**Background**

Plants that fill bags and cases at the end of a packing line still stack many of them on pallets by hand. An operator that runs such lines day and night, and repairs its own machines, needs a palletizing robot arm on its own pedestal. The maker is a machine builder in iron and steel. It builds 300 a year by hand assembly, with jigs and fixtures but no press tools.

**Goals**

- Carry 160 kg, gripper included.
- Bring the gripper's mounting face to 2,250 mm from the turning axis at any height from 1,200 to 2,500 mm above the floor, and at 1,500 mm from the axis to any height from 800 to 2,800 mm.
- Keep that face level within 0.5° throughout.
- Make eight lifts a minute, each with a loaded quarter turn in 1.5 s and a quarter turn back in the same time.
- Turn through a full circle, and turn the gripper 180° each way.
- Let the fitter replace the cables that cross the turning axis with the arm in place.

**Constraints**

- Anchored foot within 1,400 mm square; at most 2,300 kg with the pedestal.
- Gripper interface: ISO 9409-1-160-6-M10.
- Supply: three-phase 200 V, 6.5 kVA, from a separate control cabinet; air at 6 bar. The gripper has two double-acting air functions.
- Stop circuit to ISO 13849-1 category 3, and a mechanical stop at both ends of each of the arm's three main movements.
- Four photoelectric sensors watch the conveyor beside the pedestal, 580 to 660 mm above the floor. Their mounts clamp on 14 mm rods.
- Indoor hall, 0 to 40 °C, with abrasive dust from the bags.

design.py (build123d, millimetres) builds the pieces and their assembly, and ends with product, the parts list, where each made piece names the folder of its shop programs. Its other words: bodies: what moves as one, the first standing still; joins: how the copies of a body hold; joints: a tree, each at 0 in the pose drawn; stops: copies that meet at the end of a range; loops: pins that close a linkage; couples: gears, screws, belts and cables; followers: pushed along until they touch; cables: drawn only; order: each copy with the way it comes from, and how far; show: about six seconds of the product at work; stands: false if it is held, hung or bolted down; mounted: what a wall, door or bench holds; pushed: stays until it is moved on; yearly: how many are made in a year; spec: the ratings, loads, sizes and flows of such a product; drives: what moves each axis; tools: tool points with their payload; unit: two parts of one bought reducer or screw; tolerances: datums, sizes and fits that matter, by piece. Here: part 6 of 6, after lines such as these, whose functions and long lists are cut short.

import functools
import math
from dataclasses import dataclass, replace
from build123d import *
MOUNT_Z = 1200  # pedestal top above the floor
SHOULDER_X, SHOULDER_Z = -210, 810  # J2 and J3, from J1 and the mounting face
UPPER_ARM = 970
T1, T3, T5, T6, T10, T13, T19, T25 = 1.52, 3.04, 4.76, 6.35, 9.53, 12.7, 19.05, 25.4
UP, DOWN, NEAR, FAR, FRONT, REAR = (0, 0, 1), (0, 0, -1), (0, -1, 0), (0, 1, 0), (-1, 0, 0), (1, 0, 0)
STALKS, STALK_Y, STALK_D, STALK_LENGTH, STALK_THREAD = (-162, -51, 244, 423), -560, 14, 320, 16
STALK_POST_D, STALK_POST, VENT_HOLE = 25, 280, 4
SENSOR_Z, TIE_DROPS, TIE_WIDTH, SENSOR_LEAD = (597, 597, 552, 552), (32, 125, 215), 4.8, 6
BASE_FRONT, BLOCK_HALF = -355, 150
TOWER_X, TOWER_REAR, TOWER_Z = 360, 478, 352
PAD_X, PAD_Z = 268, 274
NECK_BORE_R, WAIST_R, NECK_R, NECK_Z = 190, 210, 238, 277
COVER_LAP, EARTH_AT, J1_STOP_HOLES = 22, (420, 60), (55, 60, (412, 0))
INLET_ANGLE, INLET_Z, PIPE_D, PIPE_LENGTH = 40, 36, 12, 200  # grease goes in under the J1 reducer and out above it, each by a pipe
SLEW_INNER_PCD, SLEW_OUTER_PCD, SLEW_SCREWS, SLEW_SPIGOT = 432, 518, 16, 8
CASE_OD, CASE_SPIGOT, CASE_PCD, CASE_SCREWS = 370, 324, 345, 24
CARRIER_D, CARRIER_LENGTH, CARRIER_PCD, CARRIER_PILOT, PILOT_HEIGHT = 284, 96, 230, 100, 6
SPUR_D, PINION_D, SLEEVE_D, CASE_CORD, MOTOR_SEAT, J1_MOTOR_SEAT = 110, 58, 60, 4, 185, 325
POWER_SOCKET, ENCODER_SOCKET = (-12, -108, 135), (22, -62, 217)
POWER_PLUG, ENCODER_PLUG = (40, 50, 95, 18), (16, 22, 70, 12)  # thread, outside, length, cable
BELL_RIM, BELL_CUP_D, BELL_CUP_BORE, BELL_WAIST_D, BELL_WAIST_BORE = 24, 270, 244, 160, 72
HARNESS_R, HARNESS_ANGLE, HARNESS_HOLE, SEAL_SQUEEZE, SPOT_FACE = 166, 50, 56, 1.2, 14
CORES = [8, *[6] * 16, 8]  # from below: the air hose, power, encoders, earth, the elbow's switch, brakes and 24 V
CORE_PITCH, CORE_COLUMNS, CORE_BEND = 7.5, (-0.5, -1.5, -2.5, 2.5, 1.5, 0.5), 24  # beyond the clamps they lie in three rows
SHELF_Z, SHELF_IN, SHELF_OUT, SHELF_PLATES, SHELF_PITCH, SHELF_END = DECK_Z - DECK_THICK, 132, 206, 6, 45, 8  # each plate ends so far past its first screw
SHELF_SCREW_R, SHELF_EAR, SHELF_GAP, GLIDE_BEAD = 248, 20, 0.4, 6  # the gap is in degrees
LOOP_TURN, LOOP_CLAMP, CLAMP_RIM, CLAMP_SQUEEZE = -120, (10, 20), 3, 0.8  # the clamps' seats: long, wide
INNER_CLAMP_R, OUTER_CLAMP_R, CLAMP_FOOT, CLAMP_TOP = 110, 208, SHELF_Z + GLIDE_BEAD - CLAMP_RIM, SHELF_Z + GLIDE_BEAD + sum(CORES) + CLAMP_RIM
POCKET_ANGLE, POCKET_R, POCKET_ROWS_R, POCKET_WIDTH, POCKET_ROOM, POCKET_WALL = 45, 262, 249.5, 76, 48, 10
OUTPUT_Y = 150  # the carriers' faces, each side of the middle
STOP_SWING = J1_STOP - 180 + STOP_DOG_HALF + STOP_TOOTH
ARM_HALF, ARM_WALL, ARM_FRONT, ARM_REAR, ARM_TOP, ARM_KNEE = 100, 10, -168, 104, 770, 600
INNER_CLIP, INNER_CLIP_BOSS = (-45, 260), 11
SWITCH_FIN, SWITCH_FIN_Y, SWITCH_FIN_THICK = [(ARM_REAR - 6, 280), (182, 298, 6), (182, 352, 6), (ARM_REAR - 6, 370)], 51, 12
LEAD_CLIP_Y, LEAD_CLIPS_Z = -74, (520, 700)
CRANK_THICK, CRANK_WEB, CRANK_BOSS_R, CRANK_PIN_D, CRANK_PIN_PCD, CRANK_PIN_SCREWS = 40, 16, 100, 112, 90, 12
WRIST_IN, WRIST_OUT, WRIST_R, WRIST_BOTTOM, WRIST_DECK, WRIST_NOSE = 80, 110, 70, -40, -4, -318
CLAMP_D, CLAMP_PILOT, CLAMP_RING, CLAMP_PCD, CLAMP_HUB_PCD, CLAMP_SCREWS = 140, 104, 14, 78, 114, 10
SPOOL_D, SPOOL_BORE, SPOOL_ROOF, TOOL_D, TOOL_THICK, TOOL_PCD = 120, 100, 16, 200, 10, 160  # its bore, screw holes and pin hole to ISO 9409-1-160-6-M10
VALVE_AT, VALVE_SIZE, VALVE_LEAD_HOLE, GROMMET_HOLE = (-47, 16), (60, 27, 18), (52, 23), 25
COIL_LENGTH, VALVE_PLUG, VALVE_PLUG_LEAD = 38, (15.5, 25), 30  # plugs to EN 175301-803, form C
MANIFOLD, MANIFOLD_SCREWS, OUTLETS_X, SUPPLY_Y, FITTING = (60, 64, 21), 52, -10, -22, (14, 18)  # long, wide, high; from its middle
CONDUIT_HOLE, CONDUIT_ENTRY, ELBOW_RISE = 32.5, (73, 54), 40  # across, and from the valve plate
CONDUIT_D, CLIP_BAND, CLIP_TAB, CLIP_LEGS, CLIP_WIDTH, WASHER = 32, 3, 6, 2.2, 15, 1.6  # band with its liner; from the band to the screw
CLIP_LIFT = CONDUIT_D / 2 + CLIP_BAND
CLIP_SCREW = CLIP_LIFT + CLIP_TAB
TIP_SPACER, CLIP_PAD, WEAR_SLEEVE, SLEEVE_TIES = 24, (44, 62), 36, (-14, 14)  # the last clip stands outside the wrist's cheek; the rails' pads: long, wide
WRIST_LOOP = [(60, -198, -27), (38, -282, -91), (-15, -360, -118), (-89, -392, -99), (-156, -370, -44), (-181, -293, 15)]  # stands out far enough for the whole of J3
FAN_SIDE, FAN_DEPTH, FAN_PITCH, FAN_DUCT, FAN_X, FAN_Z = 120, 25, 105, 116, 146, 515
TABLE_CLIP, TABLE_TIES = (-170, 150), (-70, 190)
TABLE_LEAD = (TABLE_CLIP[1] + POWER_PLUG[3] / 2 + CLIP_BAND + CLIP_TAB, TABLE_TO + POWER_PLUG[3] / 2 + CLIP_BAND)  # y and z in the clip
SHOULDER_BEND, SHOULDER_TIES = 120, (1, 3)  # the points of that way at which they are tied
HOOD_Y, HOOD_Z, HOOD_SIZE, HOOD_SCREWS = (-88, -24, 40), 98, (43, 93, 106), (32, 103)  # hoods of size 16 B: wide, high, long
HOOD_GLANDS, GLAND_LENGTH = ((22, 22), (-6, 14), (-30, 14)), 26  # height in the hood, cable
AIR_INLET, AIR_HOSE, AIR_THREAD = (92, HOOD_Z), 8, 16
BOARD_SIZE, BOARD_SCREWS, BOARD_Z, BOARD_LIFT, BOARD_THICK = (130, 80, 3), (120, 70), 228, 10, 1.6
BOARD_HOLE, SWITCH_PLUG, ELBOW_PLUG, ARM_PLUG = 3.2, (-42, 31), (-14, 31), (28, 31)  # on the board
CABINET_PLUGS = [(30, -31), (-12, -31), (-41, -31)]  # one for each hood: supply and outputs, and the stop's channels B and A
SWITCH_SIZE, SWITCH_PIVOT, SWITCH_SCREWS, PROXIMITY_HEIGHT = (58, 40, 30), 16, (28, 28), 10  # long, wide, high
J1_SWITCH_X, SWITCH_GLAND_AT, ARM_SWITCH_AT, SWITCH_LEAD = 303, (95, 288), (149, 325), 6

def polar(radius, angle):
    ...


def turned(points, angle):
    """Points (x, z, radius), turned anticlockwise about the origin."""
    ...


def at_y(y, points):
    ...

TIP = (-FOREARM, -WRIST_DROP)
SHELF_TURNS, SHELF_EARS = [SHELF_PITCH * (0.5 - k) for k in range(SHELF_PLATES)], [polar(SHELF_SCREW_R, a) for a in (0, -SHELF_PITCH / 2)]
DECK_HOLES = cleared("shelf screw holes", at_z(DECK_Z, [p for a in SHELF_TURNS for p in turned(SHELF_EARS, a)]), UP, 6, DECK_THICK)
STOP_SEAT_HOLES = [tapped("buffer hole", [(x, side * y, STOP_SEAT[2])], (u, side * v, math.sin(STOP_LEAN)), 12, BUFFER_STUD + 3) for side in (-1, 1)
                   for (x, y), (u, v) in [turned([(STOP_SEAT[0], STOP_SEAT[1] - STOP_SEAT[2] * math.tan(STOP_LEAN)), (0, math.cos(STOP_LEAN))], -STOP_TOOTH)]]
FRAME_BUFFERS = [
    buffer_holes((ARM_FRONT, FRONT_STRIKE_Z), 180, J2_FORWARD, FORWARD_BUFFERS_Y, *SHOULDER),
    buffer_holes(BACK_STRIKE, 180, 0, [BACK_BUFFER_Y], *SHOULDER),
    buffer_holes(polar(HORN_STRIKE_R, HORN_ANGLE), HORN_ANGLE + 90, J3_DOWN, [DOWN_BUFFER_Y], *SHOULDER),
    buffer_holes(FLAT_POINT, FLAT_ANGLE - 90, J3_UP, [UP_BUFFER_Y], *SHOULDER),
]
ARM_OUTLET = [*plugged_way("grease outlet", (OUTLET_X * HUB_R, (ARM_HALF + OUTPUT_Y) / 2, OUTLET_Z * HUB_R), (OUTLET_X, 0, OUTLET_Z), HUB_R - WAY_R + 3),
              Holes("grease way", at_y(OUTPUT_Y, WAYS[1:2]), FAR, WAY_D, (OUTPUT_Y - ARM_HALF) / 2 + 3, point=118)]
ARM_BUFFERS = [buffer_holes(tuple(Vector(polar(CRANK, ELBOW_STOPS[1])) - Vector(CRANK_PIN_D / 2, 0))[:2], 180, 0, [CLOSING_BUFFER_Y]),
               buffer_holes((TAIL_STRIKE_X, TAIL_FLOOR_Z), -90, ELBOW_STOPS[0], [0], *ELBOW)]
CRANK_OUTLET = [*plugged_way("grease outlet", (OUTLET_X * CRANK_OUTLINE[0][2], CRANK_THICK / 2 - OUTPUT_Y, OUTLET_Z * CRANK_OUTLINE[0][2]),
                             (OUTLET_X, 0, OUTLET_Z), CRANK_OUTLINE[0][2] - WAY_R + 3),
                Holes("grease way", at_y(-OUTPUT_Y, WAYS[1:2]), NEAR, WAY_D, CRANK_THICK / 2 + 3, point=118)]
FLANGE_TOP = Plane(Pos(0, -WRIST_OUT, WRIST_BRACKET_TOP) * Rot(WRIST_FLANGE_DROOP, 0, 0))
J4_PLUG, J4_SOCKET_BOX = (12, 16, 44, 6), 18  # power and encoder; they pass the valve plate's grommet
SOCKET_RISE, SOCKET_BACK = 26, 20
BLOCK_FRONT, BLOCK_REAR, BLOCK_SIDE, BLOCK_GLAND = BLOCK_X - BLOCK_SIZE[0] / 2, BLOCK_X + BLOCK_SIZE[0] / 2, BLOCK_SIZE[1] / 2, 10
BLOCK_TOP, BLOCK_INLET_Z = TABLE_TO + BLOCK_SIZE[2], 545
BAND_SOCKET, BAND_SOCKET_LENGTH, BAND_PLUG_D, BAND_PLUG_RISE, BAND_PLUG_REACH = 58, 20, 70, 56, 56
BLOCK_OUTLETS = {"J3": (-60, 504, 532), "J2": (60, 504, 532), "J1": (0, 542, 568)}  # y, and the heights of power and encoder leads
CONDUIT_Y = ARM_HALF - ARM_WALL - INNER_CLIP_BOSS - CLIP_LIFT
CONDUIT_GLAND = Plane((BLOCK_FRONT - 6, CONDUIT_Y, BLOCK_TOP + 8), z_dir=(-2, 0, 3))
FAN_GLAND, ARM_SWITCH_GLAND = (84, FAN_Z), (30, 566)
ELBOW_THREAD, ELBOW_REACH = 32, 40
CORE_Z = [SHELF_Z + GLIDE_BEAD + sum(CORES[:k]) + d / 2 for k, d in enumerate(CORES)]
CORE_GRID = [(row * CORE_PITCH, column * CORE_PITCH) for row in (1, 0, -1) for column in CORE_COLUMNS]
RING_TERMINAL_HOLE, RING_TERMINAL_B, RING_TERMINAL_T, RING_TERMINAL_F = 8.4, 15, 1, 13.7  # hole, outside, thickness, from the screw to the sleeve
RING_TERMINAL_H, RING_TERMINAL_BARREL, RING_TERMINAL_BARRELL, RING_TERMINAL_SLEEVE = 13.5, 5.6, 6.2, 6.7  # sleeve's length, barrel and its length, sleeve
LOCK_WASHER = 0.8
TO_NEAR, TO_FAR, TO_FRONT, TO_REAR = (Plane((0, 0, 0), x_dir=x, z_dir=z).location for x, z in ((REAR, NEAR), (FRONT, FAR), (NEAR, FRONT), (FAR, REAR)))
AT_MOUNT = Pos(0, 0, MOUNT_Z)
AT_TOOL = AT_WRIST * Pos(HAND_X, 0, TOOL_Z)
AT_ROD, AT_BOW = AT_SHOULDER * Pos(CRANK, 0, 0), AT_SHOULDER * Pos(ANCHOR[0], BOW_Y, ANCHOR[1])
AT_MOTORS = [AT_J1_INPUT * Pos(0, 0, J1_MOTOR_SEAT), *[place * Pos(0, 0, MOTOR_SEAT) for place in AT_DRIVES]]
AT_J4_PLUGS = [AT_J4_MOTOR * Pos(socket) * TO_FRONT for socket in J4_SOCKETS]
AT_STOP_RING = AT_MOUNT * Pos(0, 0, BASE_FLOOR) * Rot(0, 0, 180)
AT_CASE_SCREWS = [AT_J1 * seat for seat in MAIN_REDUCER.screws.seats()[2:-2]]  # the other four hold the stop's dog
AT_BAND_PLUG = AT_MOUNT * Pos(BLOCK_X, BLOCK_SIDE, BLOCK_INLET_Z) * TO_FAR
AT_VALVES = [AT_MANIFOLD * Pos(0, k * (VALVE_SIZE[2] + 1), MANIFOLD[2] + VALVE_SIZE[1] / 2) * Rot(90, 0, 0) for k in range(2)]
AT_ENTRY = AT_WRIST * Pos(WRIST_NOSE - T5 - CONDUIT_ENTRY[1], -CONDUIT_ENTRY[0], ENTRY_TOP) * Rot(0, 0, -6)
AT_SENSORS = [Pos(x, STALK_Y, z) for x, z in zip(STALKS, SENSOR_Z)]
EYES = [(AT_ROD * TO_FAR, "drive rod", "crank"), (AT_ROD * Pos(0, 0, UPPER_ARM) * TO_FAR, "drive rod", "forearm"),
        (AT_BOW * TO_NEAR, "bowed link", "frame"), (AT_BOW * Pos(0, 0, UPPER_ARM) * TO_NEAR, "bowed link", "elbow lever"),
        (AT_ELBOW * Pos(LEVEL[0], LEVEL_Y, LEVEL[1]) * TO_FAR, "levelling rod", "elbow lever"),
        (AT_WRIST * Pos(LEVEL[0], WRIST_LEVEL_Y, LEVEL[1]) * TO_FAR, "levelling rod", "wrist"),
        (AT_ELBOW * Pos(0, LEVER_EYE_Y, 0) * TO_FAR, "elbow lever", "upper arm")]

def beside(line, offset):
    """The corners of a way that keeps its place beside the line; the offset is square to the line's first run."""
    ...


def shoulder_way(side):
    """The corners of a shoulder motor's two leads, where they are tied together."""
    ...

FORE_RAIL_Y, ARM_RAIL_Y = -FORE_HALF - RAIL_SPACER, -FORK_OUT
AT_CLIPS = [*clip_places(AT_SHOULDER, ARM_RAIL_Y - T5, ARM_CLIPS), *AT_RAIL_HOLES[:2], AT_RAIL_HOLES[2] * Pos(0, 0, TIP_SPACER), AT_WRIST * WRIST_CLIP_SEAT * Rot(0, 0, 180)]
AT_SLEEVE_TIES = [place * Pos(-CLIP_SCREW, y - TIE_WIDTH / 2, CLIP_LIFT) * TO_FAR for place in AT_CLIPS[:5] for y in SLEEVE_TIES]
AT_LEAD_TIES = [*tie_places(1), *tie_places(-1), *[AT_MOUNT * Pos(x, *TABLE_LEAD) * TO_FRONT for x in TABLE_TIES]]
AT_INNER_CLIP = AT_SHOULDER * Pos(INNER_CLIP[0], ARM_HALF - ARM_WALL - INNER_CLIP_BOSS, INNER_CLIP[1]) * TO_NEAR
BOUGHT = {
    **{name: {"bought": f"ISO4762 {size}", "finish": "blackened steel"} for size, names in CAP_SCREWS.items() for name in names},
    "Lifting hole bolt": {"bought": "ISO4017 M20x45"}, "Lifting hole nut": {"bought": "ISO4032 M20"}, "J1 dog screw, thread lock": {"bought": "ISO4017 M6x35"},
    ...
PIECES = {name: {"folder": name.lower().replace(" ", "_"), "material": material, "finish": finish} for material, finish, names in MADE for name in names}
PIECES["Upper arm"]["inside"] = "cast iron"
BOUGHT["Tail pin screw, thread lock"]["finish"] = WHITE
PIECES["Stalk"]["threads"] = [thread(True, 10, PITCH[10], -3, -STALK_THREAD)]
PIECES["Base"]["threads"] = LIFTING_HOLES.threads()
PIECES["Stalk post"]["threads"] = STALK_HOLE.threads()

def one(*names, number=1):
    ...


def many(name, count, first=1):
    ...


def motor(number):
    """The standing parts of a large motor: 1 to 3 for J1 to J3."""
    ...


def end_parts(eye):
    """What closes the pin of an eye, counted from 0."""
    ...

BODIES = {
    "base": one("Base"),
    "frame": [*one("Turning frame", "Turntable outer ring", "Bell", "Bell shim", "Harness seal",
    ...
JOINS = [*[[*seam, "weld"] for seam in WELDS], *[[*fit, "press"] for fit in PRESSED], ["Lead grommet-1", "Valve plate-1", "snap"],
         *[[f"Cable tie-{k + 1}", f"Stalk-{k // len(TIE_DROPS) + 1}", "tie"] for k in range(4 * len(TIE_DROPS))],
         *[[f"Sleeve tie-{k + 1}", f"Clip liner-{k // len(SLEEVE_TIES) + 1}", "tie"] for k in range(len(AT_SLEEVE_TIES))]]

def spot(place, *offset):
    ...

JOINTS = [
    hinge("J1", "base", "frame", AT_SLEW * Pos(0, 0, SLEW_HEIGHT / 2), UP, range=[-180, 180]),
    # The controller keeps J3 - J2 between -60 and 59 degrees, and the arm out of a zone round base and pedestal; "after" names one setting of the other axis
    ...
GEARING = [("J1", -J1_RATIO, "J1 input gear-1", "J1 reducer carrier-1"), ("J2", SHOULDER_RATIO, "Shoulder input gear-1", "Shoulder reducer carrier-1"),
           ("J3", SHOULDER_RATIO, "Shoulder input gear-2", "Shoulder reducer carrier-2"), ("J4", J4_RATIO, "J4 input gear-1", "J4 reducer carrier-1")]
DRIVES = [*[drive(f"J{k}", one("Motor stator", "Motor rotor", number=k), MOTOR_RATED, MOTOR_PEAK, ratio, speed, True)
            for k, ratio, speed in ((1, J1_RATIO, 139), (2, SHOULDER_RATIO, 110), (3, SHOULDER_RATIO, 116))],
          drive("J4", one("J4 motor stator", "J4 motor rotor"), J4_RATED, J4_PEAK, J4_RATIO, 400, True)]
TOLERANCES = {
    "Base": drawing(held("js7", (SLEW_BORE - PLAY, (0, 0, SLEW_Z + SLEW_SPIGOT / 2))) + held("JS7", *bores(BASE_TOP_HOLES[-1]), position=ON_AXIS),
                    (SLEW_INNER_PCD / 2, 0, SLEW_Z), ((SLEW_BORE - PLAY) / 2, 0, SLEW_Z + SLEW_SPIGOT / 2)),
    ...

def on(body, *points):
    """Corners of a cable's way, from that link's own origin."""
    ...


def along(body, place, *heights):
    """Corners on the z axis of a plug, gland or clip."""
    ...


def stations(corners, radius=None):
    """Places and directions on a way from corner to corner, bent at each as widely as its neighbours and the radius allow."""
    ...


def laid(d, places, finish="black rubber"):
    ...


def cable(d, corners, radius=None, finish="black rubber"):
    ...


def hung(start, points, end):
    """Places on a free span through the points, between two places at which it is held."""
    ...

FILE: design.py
def with_spans(runs, spans):
    """Runs that are held, with a free span between each two."""
    return runs[0] + [place for before, span, after in zip(runs, spans, runs[1:]) for place in hung(before[-1], span, after[0]) + after]


def round_j1(body, radius, z, start, end):
    """Places on an arc about J1."""
    angles = [start + (end - start) * k / 4 for k in range(5)]
    return [(*on(body, (*polar(radius, a), z))[0], Vector(polar(math.copysign(1, end - start), a + 90))) for a in angles]


def rolling_loop(z):
    """Places on the band: clockwise along the neck, round its turn, and back along the waist."""
    outer, inner = NECK_BORE_R - max(CORES) / 2, (BELL_WAIST_D + max(CORES)) / 2
    leaves, meets = (angle - math.degrees(math.asin(CORE_BEND / (r + CORE_BEND))) for angle, r in ((POCKET_ANGLE, outer), (HARNESS_ANGLE, inner)))
    turn = on("base", (*turned([((outer + inner) / 2, (inner - outer) / 2)], LOOP_TURN)[0], z))[0]
    return round_j1("base", outer, z, leaves, LOOP_TURN) + [(*turn, Vector(polar(-1, LOOP_TURN)))] + round_j1("frame", inner, z, LOOP_TURN, meets)


def j1_loop(number, *way, finish="black rubber"):
    """A core of the band: by its own way through the drum and up into the pocket, round the loop, up through the seal and into the distributor's plug."""
    d, z, (row, column), long = CORES[number], CORE_Z[number], CORE_GRID[number], LOOP_CLAMP[0]
    pocket, seal = polar(POCKET_ROWS_R, POCKET_ANGLE), polar(HARNESS_R, HARNESS_ANGLE)
    below = beside([(*pocket, z), (*pocket, HOOD_Z), (270, 100, HOOD_Z)], Vector(-row, column).rotate(Axis.Z, POCKET_ANGLE))
    inlet = (AT_MOUNT.inverse() * AT_BAND_PLUG * Pos(BAND_PLUG_REACH, 0, BAND_PLUG_RISE)).position
    above = beside([(*seal, z), (*seal, BLOCK_INLET_Z), tuple(inlet - Vector(20, 0)), tuple(inlet)], Vector(row, column).rotate(Axis.Z, HARNESS_ANGLE))
    outer_clamp = [(*polar(OUTER_CLAMP_R + along, POCKET_ANGLE), z) for along in (long - 2, 0)]
    inner_clamp = [(*polar(INNER_CLAMP_R + along, HARNESS_ANGLE), z) for along in (-4, long + 4)]
    return laid(d, stations(on("base", *way, *below[::-1], *outer_clamp), 2 * CORE_BEND) + rolling_loop(z)
                + stations(on("frame", *inner_clamp, *above), CORE_BEND + 6), finish)


def motor_leads(number, joint, *ways):
    """The power and encoder leads of a large motor, to the rear of the distributor."""
    (y, *heights), place = BLOCK_OUTLETS[joint], AT_MOTORS[number - 1]
    return [cable(plug[3], along("frame", place * Pos(socket) * TO_NEAR, plug[2]) + on("frame", *way, (way[-1][0], y, z), (BLOCK_REAR + BLOCK_GLAND, y, z)), SHOULDER_BEND)
            for socket, plug, z, way in zip((POWER_SOCKET, ENCODER_SOCKET), (POWER_PLUG, ENCODER_PLUG), heights, ways)]


def shoulder_leads(number, joint, side):
    (power, encoder), (x, y) = shoulder_way(side), (BLOCK_REAR + BLOCK_GLAND + 60, side * 150)
    drops = [(SHOULDER_X - side * socket[0], side * (OUTPUT_Y + MOTOR_SEAT + socket[2]), z) for socket, z in ((POWER_SOCKET, 545), (ENCODER_SOCKET, 625))]
    return motor_leads(number, joint, [drops[0], *power, (x, y, 506)], [drops[1], (SHOULDER_X, side * 490, 535), *encoder, (x + 6, y + side * 12, 524)])


def through_clip(body, number, way=1):
    return [(body, ((*AT_CLIPS, AT_INNER_CLIP)[number] * Pos(-CLIP_SCREW, way * k * CLIP_WIDTH / 2, CLIP_LIFT)).position) for k in (-1, 1)]


def through_elbow(aside, beyond=0):
    return [("wrist", (AT_ENTRY * Pos(x, aside, ELBOW_RISE)).position) for x in (0, ELBOW_REACH + beyond)]


def board_plug(plug, out=0):
    return BOARD_FACE - out, -plug[0], BOARD_Z + plug[1]


def sensor_lead(place):
    x, y, z = place.position - AT_MOUNT.position
    side, floor = x - (STALK_D + SENSOR_LEAD) / 2, T19 + SENSOR_LEAD / 2 - MOUNT_Z
    corners = [(x + 11, y - 11, z + 36), (x - 34, y - 11, z + 36), (x - 30, y, z - 4), (side, y, z - 22),
               (side, y, floor + STALK_POST + 26), (side - 8, y, floor + STALK_POST), (side - 8, y, floor), (side - 28, y - 58, floor)]
    return cable(SENSOR_LEAD, on("base", *corners), 24)


HOOD_END, SOCKET_END, BOARD_FACE = TOWER_REAR + T5 + HOOD_SIZE[2] + GLAND_LENGTH, TOWER_REAR + T5 - SOCKET_BACK, TOWER_REAR - BOARD_LIFT - BOARD_THICK - 10
FLOOR = T19 - MOUNT_Z
ENTRY_X, ENTRY_Y = WRIST_NOSE - T5 - CONDUIT_ENTRY[1], -CONDUIT_ENTRY[0]
CONTROLLER_CABLES = [cable(d, on("base", (HOOD_END, y, HOOD_Z + z), (HOOD_END + 105 + 1.6 * z + 0.3 * y, y, HOOD_Z + z - 10),
                                 (HOOD_END + 95 + 1.2 * z, y, -90), (565 + z, y + 0.75 * z, -210), (565 + z, y + 0.75 * z, FLOOR + d / 2),
                                 (800, y + 0.75 * z, FLOOR + d / 2)), 130) for y in HOOD_Y for z, d in HOOD_GLANDS]
AIR_SUPPLY = cable(AIR_HOSE, on("base", (TOWER_REAR + T5 + 20, *AIR_INLET), (640, *AIR_INLET), (620, AIR_INLET[0], -80),
                                (530, AIR_INLET[0], -200), (530, AIR_INLET[0], FLOOR + 4), (800, AIR_INLET[0], FLOOR + 4)), 90)
EARTH_Y = BLOCK_HALF + LOCK_WASHER + RING_TERMINAL_BARREL / 2
EARTH_LEAD = cable(5, on("base", (EARTH_AT[0] + RING_TERMINAL_F + RING_TERMINAL_H, EARTH_Y, EARTH_AT[1]), (540, EARTH_Y, EARTH_AT[1]), (520, EARTH_Y, -120),
                         (520, EARTH_Y, FLOOR + 2.5), (800, EARTH_Y, FLOOR + 2.5)), 50, "#9bb52a plastic")
CONTACTS = [(y, HOOD_Z + 12 * k) for y in HOOD_Y for k in range(-3, 2)]  # five cores from each socket
GLAND_Y, GLAND_Z = SWITCH_GLAND_AT
BASE_HARNESS = [
    laid(GLIDE_BEAD, rolling_loop(SHELF_Z + GLIDE_BEAD / 2), "white plastic"),
    j1_loop(0, (TOWER_REAR - 14, *AIR_INLET), (380, *AIR_INLET), finish="blue plastic"),
    *[j1_loop(k, (SOCKET_END, y, z), (385, y, z)) for k, (y, z) in enumerate(CONTACTS, 1)],
    *[j1_loop(k, board_plug(plug), board_plug(plug, 50)) for k, plug in enumerate((ELBOW_PLUG, ARM_PLUG), len(CONTACTS) + 1)],
    *[cable(d, on("base", (SOCKET_END, y, HOOD_Z + 30), (BOARD_FACE - 36, y, HOOD_Z + 30), board_plug(plug, 36), board_plug(plug)))
      for d, y, plug in zip((8, 6, 6), HOOD_Y, CABINET_PLUGS)],
    # the limit switch's lead runs low over the pad, under the dog's sweep
    cable(SWITCH_LEAD, on("base", (J1_SWITCH_X, SWITCH_SIZE[0] / 2 + 12, PAD_Z + SWITCH_PIVOT), (J1_SWITCH_X, GLAND_Y, PAD_Z + SWITCH_PIVOT), (TOWER_X - 28, GLAND_Y, GLAND_Z),
                          (BOARD_FACE - 50, GLAND_Y, GLAND_Z), board_plug(SWITCH_PLUG, 50), board_plug(SWITCH_PLUG)), 22),
]
ENCODER_Y = TABLE_LEAD[0] + (POWER_PLUG[3] + ENCODER_PLUG[3]) / 2  # J1's encoder lead is tied outside its power lead, below the sweep of the arm's heel
FRAME_HARNESS = [
    *motor_leads(1, "J1", [(-262, 12, 505), (-262, TABLE_LEAD[0], 503), (TABLE_CLIP[0] - 20, *TABLE_LEAD), (300, *TABLE_LEAD), (362, 90, 546)],
                 [(-200, -22, 587), (-284, 10, 536), (-280, 80, 503), (-280, ENCODER_Y + 4, 501), (-190, ENCODER_Y + 4, TABLE_LEAD[1]),
                  (-140, ENCODER_Y + 4, TABLE_LEAD[1]), (-100, ENCODER_Y, TABLE_LEAD[1]), (312, ENCODER_Y, TABLE_LEAD[1]), (380, 100, 572)]),
    *shoulder_leads(2, "J2", 1), *shoulder_leads(3, "J3", -1),
    cable(4, on("frame", (FAN_X - 12, FAN_SIDE / 2, FAN_Z), (FAN_X - 12, *FAN_GLAND), (BLOCK_FRONT - BLOCK_GLAND, *FAN_GLAND))),
]
ARM_CONDUIT_Y, FORE_CONDUIT_Y = ARM_RAIL_Y - T5 - CLIP_LIFT, FORE_RAIL_Y - T5 - CLIP_LIFT


def heel_span(y):
    """Across J2, through the heel's slot."""
    return on("frame", *at_y(y, [(140, 644), (72, 679), (-2, 698), (-76, 714)])) + on("upper arm", *at_y(y, [(-2, -32), (-45, 28), (-67, 101), (-71, 177)]))


# The conduit is fast on each link and hangs free across each joint. At J2 it is 760 long for a gap of 723 at most, arches over the slot's edge, and bends to R 145.
# At the wrist it is 780 long, and loops out sideways round the pivot's axis, so that it keeps R 98 from end to end of J3.
ELBOW_SPAN = on("upper arm", (18, -187, UPPER_ARM - 70)) + on("forearm", (57, -234, 70), (49, -211, 151), (8, -160, 199), (-39, -125, 209))
WRIST_SPAN = on("forearm", (TIP[0] + 107, -148, TIP[1] + 36)) + on("wrist", *WRIST_LOOP)
CONDUIT_WAYS = [
    along("frame", AT_MOUNT * CONDUIT_GLAND.location, -2, 0),
    through_clip("upper arm", 6) + on("upper arm", (INNER_CLIP[0] - CLIP_SCREW, CONDUIT_Y, 375), (-CLIP_SCREW, ARM_CONDUIT_Y, 475))
    + through_clip("upper arm", 0) + through_clip("upper arm", 1),
    through_clip("forearm", 2, -1) + on("forearm", (-190, FORE_CONDUIT_Y, 182), (-520, FORE_CONDUIT_Y, 158))
    + through_clip("forearm", 3, -1) + on("forearm", (-690, FORE_CONDUIT_Y, 128), (-950, FORE_CONDUIT_Y - TIP_SPACER, 33)) + through_clip("forearm", 4, -1),
    through_clip("wrist", 5, -1) + [("wrist", (AT_CLIPS[5] * Pos(-CLIP_SCREW, -100, CLIP_LIFT)).position)] + through_elbow(0, 30)[1:] + through_elbow(0)[1:],
]
CONDUIT = laid(CONDUIT_D, with_spans([stations(way) for way in CONDUIT_WAYS], [heel_span(CONDUIT_Y), ELBOW_SPAN, WRIST_SPAN]))
LEAD_X, LEAD_Y, LEAD_BESIDE = ARM_REAR + SWITCH_LEAD / 2 + CLIP_BAND, LEAD_CLIP_Y - SWITCH_LEAD / 2 - CLIP_BAND - CLIP_TAB, CONDUIT_Y - CLIP_LIFT - SWITCH_LEAD / 2
ARM_SWITCH_WAYS = [
    on("upper arm", *[(ARM_SWITCH_AT[0] - 22, SWITCH_FIN_Y - PROXIMITY_HEIGHT / 2, ARM_SWITCH_AT[1] + z) for z in (SWITCH_SIZE[1] / 2, 60)],
       (LEAD_X, 20, 425), (LEAD_X, LEAD_Y, 425), (LEAD_X, LEAD_Y, ARM_TOP + 34), (10, -76, ARM_TOP + 34),
       (-20, -30, ARM_TOP + 20), (-20, -30, 620), (-104, LEAD_BESIDE - 6, 400), *[(INNER_CLIP[0] - CLIP_SCREW, LEAD_BESIDE - 2, INNER_CLIP[1] + z) for z in (30, -10)]),
    on("frame", (158, LEAD_BESIDE - 4, BLOCK_TOP + 36), *[(BLOCK_FRONT - BLOCK_GLAND - x, *ARM_SWITCH_GLAND) for x in (24, 0)]),
]
ARM_SWITCH_LEAD = laid(SWITCH_LEAD, with_spans([stations(way, 40) for way in ARM_SWITCH_WAYS], [heel_span(LEAD_BESIDE)[::-1]]))
WRIST_LEADS = [*[cable(J4_PLUG[3], along("wrist", place, J4_PLUG[2], J4_PLUG[2] + 8)
                       + on("wrist", *[(x, -VALVE_LEAD_HOLE[0], VALVE_LEAD_HOLE[1] + 4 * side) for x in (WRIST_NOSE + 6, WRIST_NOSE - 14)],
                            (ENTRY_X + 4 * side, ENTRY_Y + 4, VALVE_LEAD_HOLE[1] + 4 * side), (ENTRY_X + 4 * side, ENTRY_Y + 4, 62)) + through_elbow(4), 22)
                 for place, side in zip(AT_J4_PLUGS, (-1, 1))],
               *[cable(4, [("wrist", (place * Pos(VALVE_SIZE[0] / 2 + COIL_LENGTH, VALVE_PLUG_LEAD, VALVE_SIZE[2] / 2)).position)]
                       + on("wrist", (ENTRY_X - 8, ENTRY_Y - aside, VALVE_AT[1] - 3 * aside), (ENTRY_X - 8, ENTRY_Y - aside, 62)) + through_elbow(aside), 14)
                 for place, aside in zip(AT_VALVES, (3, -3))]]
SUPPLY_X, SUPPLY_Z = WRIST_NOSE - T5 - MANIFOLD[2] / 2, VALVE_AT[1] + SUPPLY_Y
VALVE_TUBE = cable(AIR_HOSE, on("wrist", (SUPPLY_X, -VALVE_AT[0] - MANIFOLD[0] / 2, SUPPLY_Z), (SUPPLY_X, ENTRY_Y - 2, SUPPLY_Z),
                                (ENTRY_X - 6, ENTRY_Y - 2, SUPPLY_Z), (ENTRY_X, ENTRY_Y - 2, 62)) + through_elbow(0), 24, "blue plastic")


# ---------------------------------------------------------------- order of assembly
def put(copies, way, travel, **more):
    return {"put": [copies] if isinstance(copies, str) else copies, "from": way, "travel": travel, **more}


def steer(copies, *path, **more):
    return {"put": [copies] if isinstance(copies, str) else copies, "path": path, **more}


def group(name, first, *steps):
    return {"group": name, "steps": [{"put": [first] if isinstance(first, str) else first}, *steps]}


def against(way):
    return tuple(-v for v in way)


def races(place, first, way, *spacer):
    """A pair of bearings and their seals, into a housing from both sides, with any spacer between them."""
    steps = [step for k, side in enumerate((way, against(way)), first)
             for step in (put(one(f"{place} bearing cup", f"{place} bearing cone", number=k), side, 60), put(f"{place} seal-{k}", side, 30))]
    return steps[:2] + [put(copy, against(way), 130) for copy in spacer] + steps[2:]


def eye_way(eye):
    return NEAR if eye in (2, 3) else FAR


def eye_races(*eyes):
    return [step for eye in eyes for step in races("Eye", 2 * eye + 1, eye_way(eye))]


def close_eye(eye):
    return [put(copy, eye_way(eye), 60) for copy in end_parts(eye)]


def fix_pin(number, way):
    return [put(copy, way, 120) for copy in one("Link pin washer", "Link pin screw, thread lock", number=number)]


def fit_motor(number, gear, way, key_way, plug_way):
    name = f"J{number} motor"
    return [group(name, motor(number) + [f"Motor rotor-{number}"], put(f"Motor key-{number}", key_way, 30),
                  put(gear, against(way), 100), *[put(copy, against(way), 200) for copy in one("Input gear seal", "Input gear screw, thread lock", number=number)]),
            put(f"Motor seal-{number}", way, 150), put(f"@{name}", way, 700), put(many("Motor screw", 4, 4 * number - 3), way, 260),
            put(one("Power plug", "Encoder plug", number=number), plug_way, 25)]


def fit_ports(number, way, travel):
    return [put(one("Grease nipple", "Grease plug ring", number=number), way, travel), put(f"Grease outlet plug-{number}", way, travel)]


def fit_reducer(k, way):
    name = f"J{k + 1} reducer"
    return [group(name, one("Shoulder reducer case", "Shoulder reducer carrier", number=k), put(f"Case O-ring-{k + 1}", way, 30)), put(f"@{name}", way, 160)]


def close_reducer(k, way):
    return [put(many("Shoulder carrier screw, thread seal", 12, 12 * k - 11), way, 170),
            put(f"Motor plate-{k}", way, 60), put(many("Ring screw", CASE_SCREWS, CASE_SCREWS * (k - 1) + 1), way, 120),
            *fit_ports(k + 1, way, 30)]


def fit_buffers(stops, first):
    ways = [[round(v, 4) for v in holes.out] for holes in stops for _ in holes.at]
    return [put(f"Buffer-{k}", way, 25) for k, way in enumerate(ways, first)]


def radial(length, angle):
    return [round(v, 3) for v in (*polar(length, angle), 0)]


def fit_stop_ring():
    """It goes through the neck tilted, block first, and is laid down round the boss; its buffers and keepers follow by the neck."""
    ways = [Vector(holes.out).rotate(Axis.Z, 180) for holes in STOP_SEAT_HOLES]
    return [steer("Stop ring-1", (126, 0, 24), (6, 0, 124), (28, 0, 51), (0, 0, 330), turn={"at": spot(AT_STOP_RING, 264, 0, 8), "axis": NEAR, "angle": 44.5}),
            *[steer(f"Buffer-{k}", [round(30 * v, 3) for v in way], (140, 0, 30), (0, round(-60 * way.Y), 0), (0, 0, 400)) for k, way in enumerate(ways, 8)],
            put(many("Keeper spacer", 2), UP, 350), steer(many("Keeper washer", 2), (0, 0, 20), (-30, 0, 0), (0, 0, 330)), put(many("Keeper screw, thread lock", 2), UP, 360)]


def fit_shelves():
    """Each plate comes in by the front window and is slid round under the deck; the one that stays at the window comes last."""
    way_in, screws = [(-70, 0, 0), (0, 0, -40), (-200, 0, 0)], many("Shelf screw, thread lock", 2 * SHELF_PLATES)
    turns = {plate: SHELF_TURNS[-2] - angle for plate, angle in zip(many("Band shelf", SHELF_PLATES), SHELF_TURNS)}
    return [*[steer(plate, *way_in, turn={"at": spot(AT_MOUNT), "axis": UP, "angle": turn}) for plate, turn in turns.items() if turn],
            steer(f"Band shelf-{SHELF_PLATES - 1}", *way_in),
            *[steer([copy for copy, (_, y, _) in zip(screws, DECK_HOLES.at) if (y > 1) == (side > 0)], (0, 0, 35), (10, 0, 0), (0, side * 400, 0)) for side in (-1, 1)]]


def fit_band():
    """The band is threaded down through the seal's hole and laid by the hatch, with the arm in place or not; its clamps and its seal follow."""
    to_hatch = Vector(0, 150) - Vector(polar(150, HARNESS_ANGLE))
    return [*[steer(f"Loop clamp-{k}", radial(35, HARNESS_ANGLE), (round(to_hatch.X), round(to_hatch.Y), lift), (0, 120, 0)) for k, lift in ((3, 35), (4, -25))],
            steer("Loop clamp-1", radial(25, POCKET_ANGLE), (0, 0, 35), radial(60, POCKET_ANGLE)), put("Loop clamp-2", radial(1, POCKET_ANGLE), 80),
            put("Harness seal-1", UP, 70)]


def fit_clips(first, count, screws, way=NEAR):
    return [*[put(one("Clip band", "Clip liner", number=k), way, 40) for k in range(first, first + count)],
            put(many("Clip washer", count, first), way, 50), put(screws, way, 100)]


OUTWARD = [NEAR, REAR, FAR, FRONT]
# The weldments are bored and painted before their bearings go in, the base is set on its pedestal with the turntable in it, the arm is built up on them link by link, and cables are laid as the links go on
ORDER = [
    group("rod", "Drive tube-1", put("Rod eye-1", DOWN, 30), put("Rod eye-2", UP, 30), *eye_races(0, 1),
          put("Rod dog-1", NEAR, 30), put("Dog strap-1", FAR, 30), put(many("Dog bolt, thread lock", 4), NEAR, 120),
          put("Dog lock nut-1", NEAR, 40), put("Dog locking bolt-1", NEAR, 60)),
    group("levelling rod", "Levelling tube-1", put("Rod eye-3", REAR, 30), put("Rod eye-4", FRONT, 30), *eye_races(4, 5)),
    *[group(f"pin {k}", f"Link pin-{k}", put(f"Side shim-{k + 2}", eye_way(k + 1), 50)) for k in range(1, 5)],
    group("tail pin", "Tail pin-1", put("Side shim-2", FAR, 80)),
    group("wrist shaft", "Wrist shaft-1", put("Cap shim-1", FAR, 240)),
    group("bowed link", "Bowed link-1", *eye_races(2, 3), put("@pin 1", FAR, 80), put("@pin 2", FAR, 80), *close_eye(2), *close_eye(3)),
    group("lever", "Elbow lever-1", *races("Eye", 13, FAR, "Lever shim pack-1"), put("@pin 3", FAR, 40), *fix_pin(3, NEAR)),
    group("crank", "Crank-1", put("Crank pin-1", FAR, 30), put(many("Crank pin screw", CRANK_PIN_SCREWS), NEAR, 80), put("Side shim-1", FAR, 50),
          put("Taper plug-3", [round(v, 4) for v in CRANK_OUTLET[0].out], 20)),
    group("upper arm", "Upper arm-1", steer(one("Clip band", "Clip liner", number=7), (0, -20, 0), (45, 0, 214), (0, -200, 0)), put("Inner clip screw-1", FAR, 50),
          steer("Inner clip nut-1", (0, -70, 0), (20, 0, 214), (0, -200, 0)), put("Taper plug-2", [round(v, 4) for v in ARM_OUTLET[0].out], 20),
          put("Proximity switch-1", REAR, 80), put(many("Proximity switch screw", 2), NEAR, 170), *fit_buffers(ARM_BUFFERS, 6),
          *[put(one("Lead clip band", "Lead clip liner", number=k), REAR, 20) for k in (1, 2)], put(many("Lead clip screw, thread lock", 2), REAR, 30),
          put(one("Support bearing outer ring", "Support bearing inner ring"), NEAR, 40), put("@crank", NEAR, 140)),
    group("forearm", "Forearm side-1",  # the elbow bulkhead is welded to the second side through the open underside, which throat and belly then close
          *[put(copy, FAR, 170) for copy in one("Elbow hub", "Wrist hub", "Forearm top", "Elbow bulkhead", "Tail floor", "Tail cheek", "Tail bulkhead")],
          put("Tail cheek-2", FAR, 60), put("Forearm side-2", FAR, 40), put("Forearm throat-1", (-0.6, 0, -0.8), 120), put("Forearm belly-1", DOWN, 120),
          put("Tip doubler-1", NEAR, 30),
          put("Tip doubler-2", FAR, 30), put(many("Rail boss", 3), NEAR, 30),
          *races("Elbow", 1, FAR, "Elbow spacer-1"), *races("Wrist", 1, FAR)),
    group("J1 reducer", one("J1 reducer case", "J1 reducer carrier"), put("Case O-ring-1", UP, 30)),
    group("bell", "Bell-1", put("Taper plug-1", FAR, 20)),
    group("turntable", "Turning frame-1", put("@bell", DOWN, 140), put(many("Bell screw", 12), DOWN, 330),
          put("Bell shim-1", DOWN, 20), put("@J1 reducer", DOWN, 40),
          put(many("J1 case screw", len(AT_CASE_SCREWS)), DOWN, 150), put("Stop dog-1", DOWN, 90), put(many("Stop dog screw", 4), DOWN, 150),
          put("Port O-ring-1", DOWN, 100), put("Grease nipple-4", NEAR, 30), *fit_buffers(FRAME_BUFFERS, 1)),
    group("fan", "Fan bracket-1", put(one("Fan frame", "Fan rotor"), FRONT, 30), put("Fan guard-1", FRONT, 30),
          put(many("Fan screw", 4), FRONT, 50), put(many("Fan nut", 4), REAR, 20)),
    group("connectors", "Connector plate-1", put(many("Socket", 3), REAR, 40), put(many("Socket screw", 12), REAR, 60),
          put("Air inlet-1", REAR, 40), put("Air inlet nut-1", FRONT, 30), put(many("Standoff", 4), FRONT, 30), put("Junction board-1", FRONT, 30),
          put(many("Board screw", 4), FRONT, 30)),
    group("J4 reducer", one("J4 reducer case", "J4 reducer carrier"), put("J4 O-ring-1", UP, 20)),
    group("J4 motor", one("J4 motor case", "J4 motor stator", "J4 motor brake", "J4 motor rotor"), put("J4 key-1", REAR, 20),
          put("J4 input gear-1", DOWN, 40), put("J4 input gear seal-1", DOWN, 30), put("J4 input gear screw, thread lock-1", DOWN, 30)),
    group("wrist lever", "Wrist lever-1", put("@pin 4", FAR, 40), *fix_pin(4, NEAR)),
    group("wrist", "Wrist housing-1", put("@J4 reducer", DOWN, 40), put(many("J4 case screw", 12), DOWN, 60),
          put("Tool spool-1", DOWN, 30), put(many("Spool screw, thread lock", 6), DOWN, 160), put("J4 seal-1", UP, 90),
          put("@J4 motor", UP, 130), put(many("J4 motor screw", 4), UP, 100), put("Grease nipple-5", NEAR, 30),
          put("Grease plug ring-4", FAR, 30), put("Grease outlet plug-4", FAR, 30),
          put("Valve plate-1", FRONT, 30), put(many("Valve plate screw, thread lock", 2), FRONT, 40),
          put("Lead grommet-1", FRONT, 15), put(["Valve manifold-1", *many("Valve body", 2), *many("Valve coil", 2), *many("Valve plug", 2)], FRONT, 40),
          put(many("Manifold screw, thread lock", 2), FRONT, 60), put("Conduit bracket-1", FRONT, 30), put(many("Conduit bracket screw, thread lock", 2), FRONT, 90),
          put("Conduit elbow-1", UP, 30), steer("Elbow lock nut-1", (0, 0, -12), (0, -60, 0)), put(many("J4 plug", 2), FRONT, 15),
          put(many("Cover post", 2), FRONT, 60), put("Valve cover-1", FRONT, 110),
          put(many("Valve cover screw, thread lock", 2), FRONT, 30), put("Wrist bracket-1", NEAR, 30),
          put(many("Wrist bracket screw, thread lock", 2), NEAR, 40), *fit_clips(6, 1, "Wrist clip screw, thread lock-1", [round(v, 4) for v in FLANGE_TOP.z_dir])),
    group("robot", "Base-1", *fit_stop_ring(),
          put("Grease pipe-1", radial(1, INLET_ANGLE), PIPE_LENGTH + 15), put("Grease nipple-1", radial(1, INLET_ANGLE), 20),
          put("Earth lock washer-1", FAR, 30),
          put(one("Earth terminal", "Earth terminal sleeve"), FAR, 30), put("Earth screw-1", FAR, 30),
          put(one("Turntable inner ring", "Turntable outer ring"), UP, 40), put(many("Inner ring screw", SLEW_SCREWS), UP, 120),
          put(one("Limit switch", "Switch lever"), UP, 160), put(many("Switch screw", 2), UP, 150), put("Cable gland-1", FRONT, 20),
          put("@turntable", UP, 420), put(many("J1 carrier screw", 12), DOWN, 100), put(many("Outer ring screw", SLEW_SCREWS), DOWN, 470),
          *fit_shelves(), *fit_band(),
          put("Pocket cover-1", radial(1, POCKET_ANGLE), 30), put(many("Pocket cover screw", 4), radial(1, POCKET_ANGLE), 30),
          put("Hatch cover-1", FAR, 30), put(many("Hatch cover screw", 4), FAR, 30),
          put("J1 dog-1", FRONT, 100), put(many("J1 dog screw, thread lock", 2), DOWN, 45)),
    group("top frame", "Top plate-1", *[put(copy, DOWN, 30) for copy in many("Rail", 4, 5)]),
    {"put": ["Foot plate-1"]}, put(many("Post", 4), UP, 30), *[put([f"Rail-{k}"], way, 180) for k, way in enumerate(OUTWARD, 1)],
    *[put(f"Panel-{k}", way, 40) for k, way in enumerate(OUTWARD, 1)],
    put("@top frame", UP, 180), put(many("Stalk post", 4), UP, 30),
    put(many("Stalk", 4), UP, 40), *[put(one("Sensor mount", "Sensor", number=k), UP, 110) for k in range(1, 5)],
    put(many("Sensor mount screw", 8), NEAR, 20), {"put": many("Cable tie", 4 * len(TIE_DROPS)), "in_place": "tied"},
    put(one("Round locating pin", "Diamond locating pin"), UP, 30),
    put("@robot", UP, 30), *[steer(many("Foot screw", 8)[k::2], (0, 0, 60), (0, y, 0)) for k, y in enumerate((-200, 200))],
    put(many("Lifting hole nut", 2), UP, 30), put(many("Lifting hole bolt", 2), UP, 50),
    put("Grease pipe-2", UP, 130), put("Grease plug ring-1", UP, 20), put("Grease outlet plug-1", UP, 20), *fit_motor(1, "J1 input gear-1", UP, NEAR, FRONT),
    put(one("Harness clip band", "Harness clip liner"), UP, 40), put("Harness clip screw-1", UP, 40),
    put("@fan", UP, 200), put(many("Fan bracket screw", 2), UP, 150), put("Harness distributor-1", UP, 150), put(many("Distributor screw", 4), UP, 140),
    put("Band plug-1", FAR, 25),
    *fit_reducer(1, FAR), steer("@upper arm", (0, -PILOT_HEIGHT - 1, 0), (0, 0, 700)), *close_reducer(1, FAR), *fit_reducer(2, NEAR), *close_reducer(2, NEAR),
    *fit_motor(2, "Shoulder input gear-1", FAR, FRONT, DOWN), *fit_motor(3, "Shoulder input gear-2", NEAR, REAR, DOWN),
    {"put": many("Lead tie", len(AT_LEAD_TIES)), "in_place": "tied"},
    put("@rod", FAR, 56), *close_eye(0),
    put("@forearm", UP, 300), put("@tail pin", NEAR, 120), put(many("Tail pin screw, thread lock", 4), NEAR, 40), *close_eye(1),
    put("Near bush-1", NEAR, 110), put("Far bush-1", FAR, 110), put("Elbow shaft-1", NEAR, 360), put(many("Elbow shaft screw, thread lock", 6), NEAR, 40),
    steer("@bowed link", (0, -25, 0), (300, 0, 0), turn={"at": spot(AT_BOW), "axis": FAR, "angle": 25}),
    *fix_pin(1, FAR), put("@lever", FAR, 90), *close_eye(6), *fix_pin(2, FAR),
    put("@wrist", FRONT, 200), put("@wrist shaft", NEAR, 260), put(many("Wrist shaft screw, thread lock", 4), NEAR, 40),
    put("Wrist shim-1", FAR, 30), put("Clamp hub-1", FAR, 80), put(many("Clamp hub screw", CLAMP_SCREWS) + ["Wrist end screw, thread lock-1"], FAR, 70),

    put("@wrist lever", FAR, 40), put("Clamp ring-1", FAR, 50), put(many("Clamp screw", CLAMP_SCREWS), FAR, 70),
    put("@levelling rod", FAR, 70), *close_eye(4), *close_eye(5),
    put("Arm rail spacer-1", NEAR, 50), put("Arm rail-1", NEAR, 30), *fit_clips(1, 2, one("Lower arm clip screw, thread lock", "Upper arm clip screw, thread lock")),
    put("Forearm rail-1", NEAR, 80), put("Tip clip spacer-1", NEAR, 30), *fit_clips(3, 3, [*many("Forearm clip screw, thread lock", 2), "Tip clip screw, thread lock-1"]),
    {"put": many("Sleeve tie", len(AT_SLEEVE_TIES)), "in_place": "tied"},
    put("@connectors", REAR, 50), put(many("Connector plate screw", 6), REAR, 70),
    put(many("Hood", 3), REAR, 50), put("Base cover-1", FRONT, 40), put(many("Base cover screw", 6), FRONT, 40),
]

product = {
    "name": "Parallel-link palletizing robot arm on its pedestal",
    "yearly": 300,
    "pieces": {**PIECES, **BOUGHT},
    "bodies": BODIES,
    "joins": JOINS,
    "joints": JOINTS,
    "loops": [{"between": [housing, pin], "at": spot(place), "axis": NEAR} for place, housing, pin in EYES[1:6:2]],
    "couples": [{"follows": f"{joint} rotor", "drive": joint, "ratio": ratio, "between": [gear, carrier], "unit": True} for joint, ratio, gear, carrier in GEARING],
    "followers": [{"joint": "switch lever", "between": ["Switch lever-1", "J1 dog-1"], "pushed": True},
                  {"joint": "stop ring", "between": ["Stop ring-1", "Stop dog-1"], "pushed": True}],
    "stops": [{"joint": "stop ring", "at": side * STOP_SWING, "between": [buffer, "Base-1"]} for side, buffer in zip((-1, 1), many("Buffer", 2, 8))],
    "drives": DRIVES,
    "tools": [{"on": "Tool spool-1", "at": spot(AT_TOOL), "payload_kg": 160}],
    # Rails, all from the controller's cabinet (3-phase 200 V, 6.5 kVA), through the three hoods:
    #   servo drives J1 to J3, 200 V, 42 A rated and 110 A peak for 3 s each: a hood, a 22 mm cable and three 10 mm2 cores of the band each (60 A a core), 18 mm leads;
    #     contacts of 75 and 80 A bear that peak for a minute
    #   servo drive J4, 2.6 A and 8.4 A: one core of the band, the conduit; its lead there also has the brake's two wires
    #   encoders, 5 V 0.3 A each with battery back-up: a screened core of the band each, 12 mm leads; J4 in the conduit
    #   24 V 5 A, fused on the junction board: fan 0.2 A, two valves 0.13 A each, proximity switch; the band's 8 mm core
    #   brakes J1 to J3, 24 V 1 A each, and J4, 0.4 A: on the junction board a transistor and a 33 V suppressor each, so that they bite at once; the 8 mm core, power leads
    #   stop, 24 V, two channels to ISO 13849-1 category 3, each in a hood and cable of its own. Each has one contact of the J1 limit switch, fed with its own test pulses,
    #     one output of the elbow's switch (one core of the band) and one contact of every stop button. The cabinet's safety unit compares them, and holds RUN A and RUN B,
    #     which lie between earthed poles: each holds one of two contactors in series before the drives, and one of two force-guided relays in series in the brakes' rail.
    #     The relays' break contacts return as CHECK, so a welded one bars the next start
    #   earth: a 6 mm2 lead to its own screw on the base, and a 10 mm2 core in the band and in each power lead
    "cables": [*CONTROLLER_CABLES, EARTH_LEAD, AIR_SUPPLY, *BASE_HARNESS, *FRAME_HARNESS, CONDUIT, ARM_SWITCH_LEAD,
               *WRIST_LEADS, VALVE_TUBE, *[sensor_lead(place) for place in AT_SENSORS]],
    "order": ORDER,
    "show": [
        {"move": {"J1": 20, "J2": 30, "J3": 45, "J4": -20, "fan": 1080}, "seconds": 0.9},
        {"move": {"J2": 48, "J3": 75}, "seconds": 0.7},
        {"move": {"J2": 8, "J3": 12}, "seconds": 0.9},
        {"move": {"J1": -160, "J2": 28, "J3": 10, "J4": 205}, "seconds": 2.1},
        {"move": {"J2": 62, "J3": 45}, "seconds": 0.8},
        {"move": {"J1": 0, "J2": 0, "J3": 0, "J4": 0}, "seconds": 1.9},
    ],
    "stands": False,
    "mounted": ["Foot plate-1"],
    "tolerances": TOLERANCES,
    "spec": {"grams": 1960000, "volts": 200, "watts": 6500, "mates": [["Tool spool-1", f"PCD {TOOL_PCD}"]]},
}
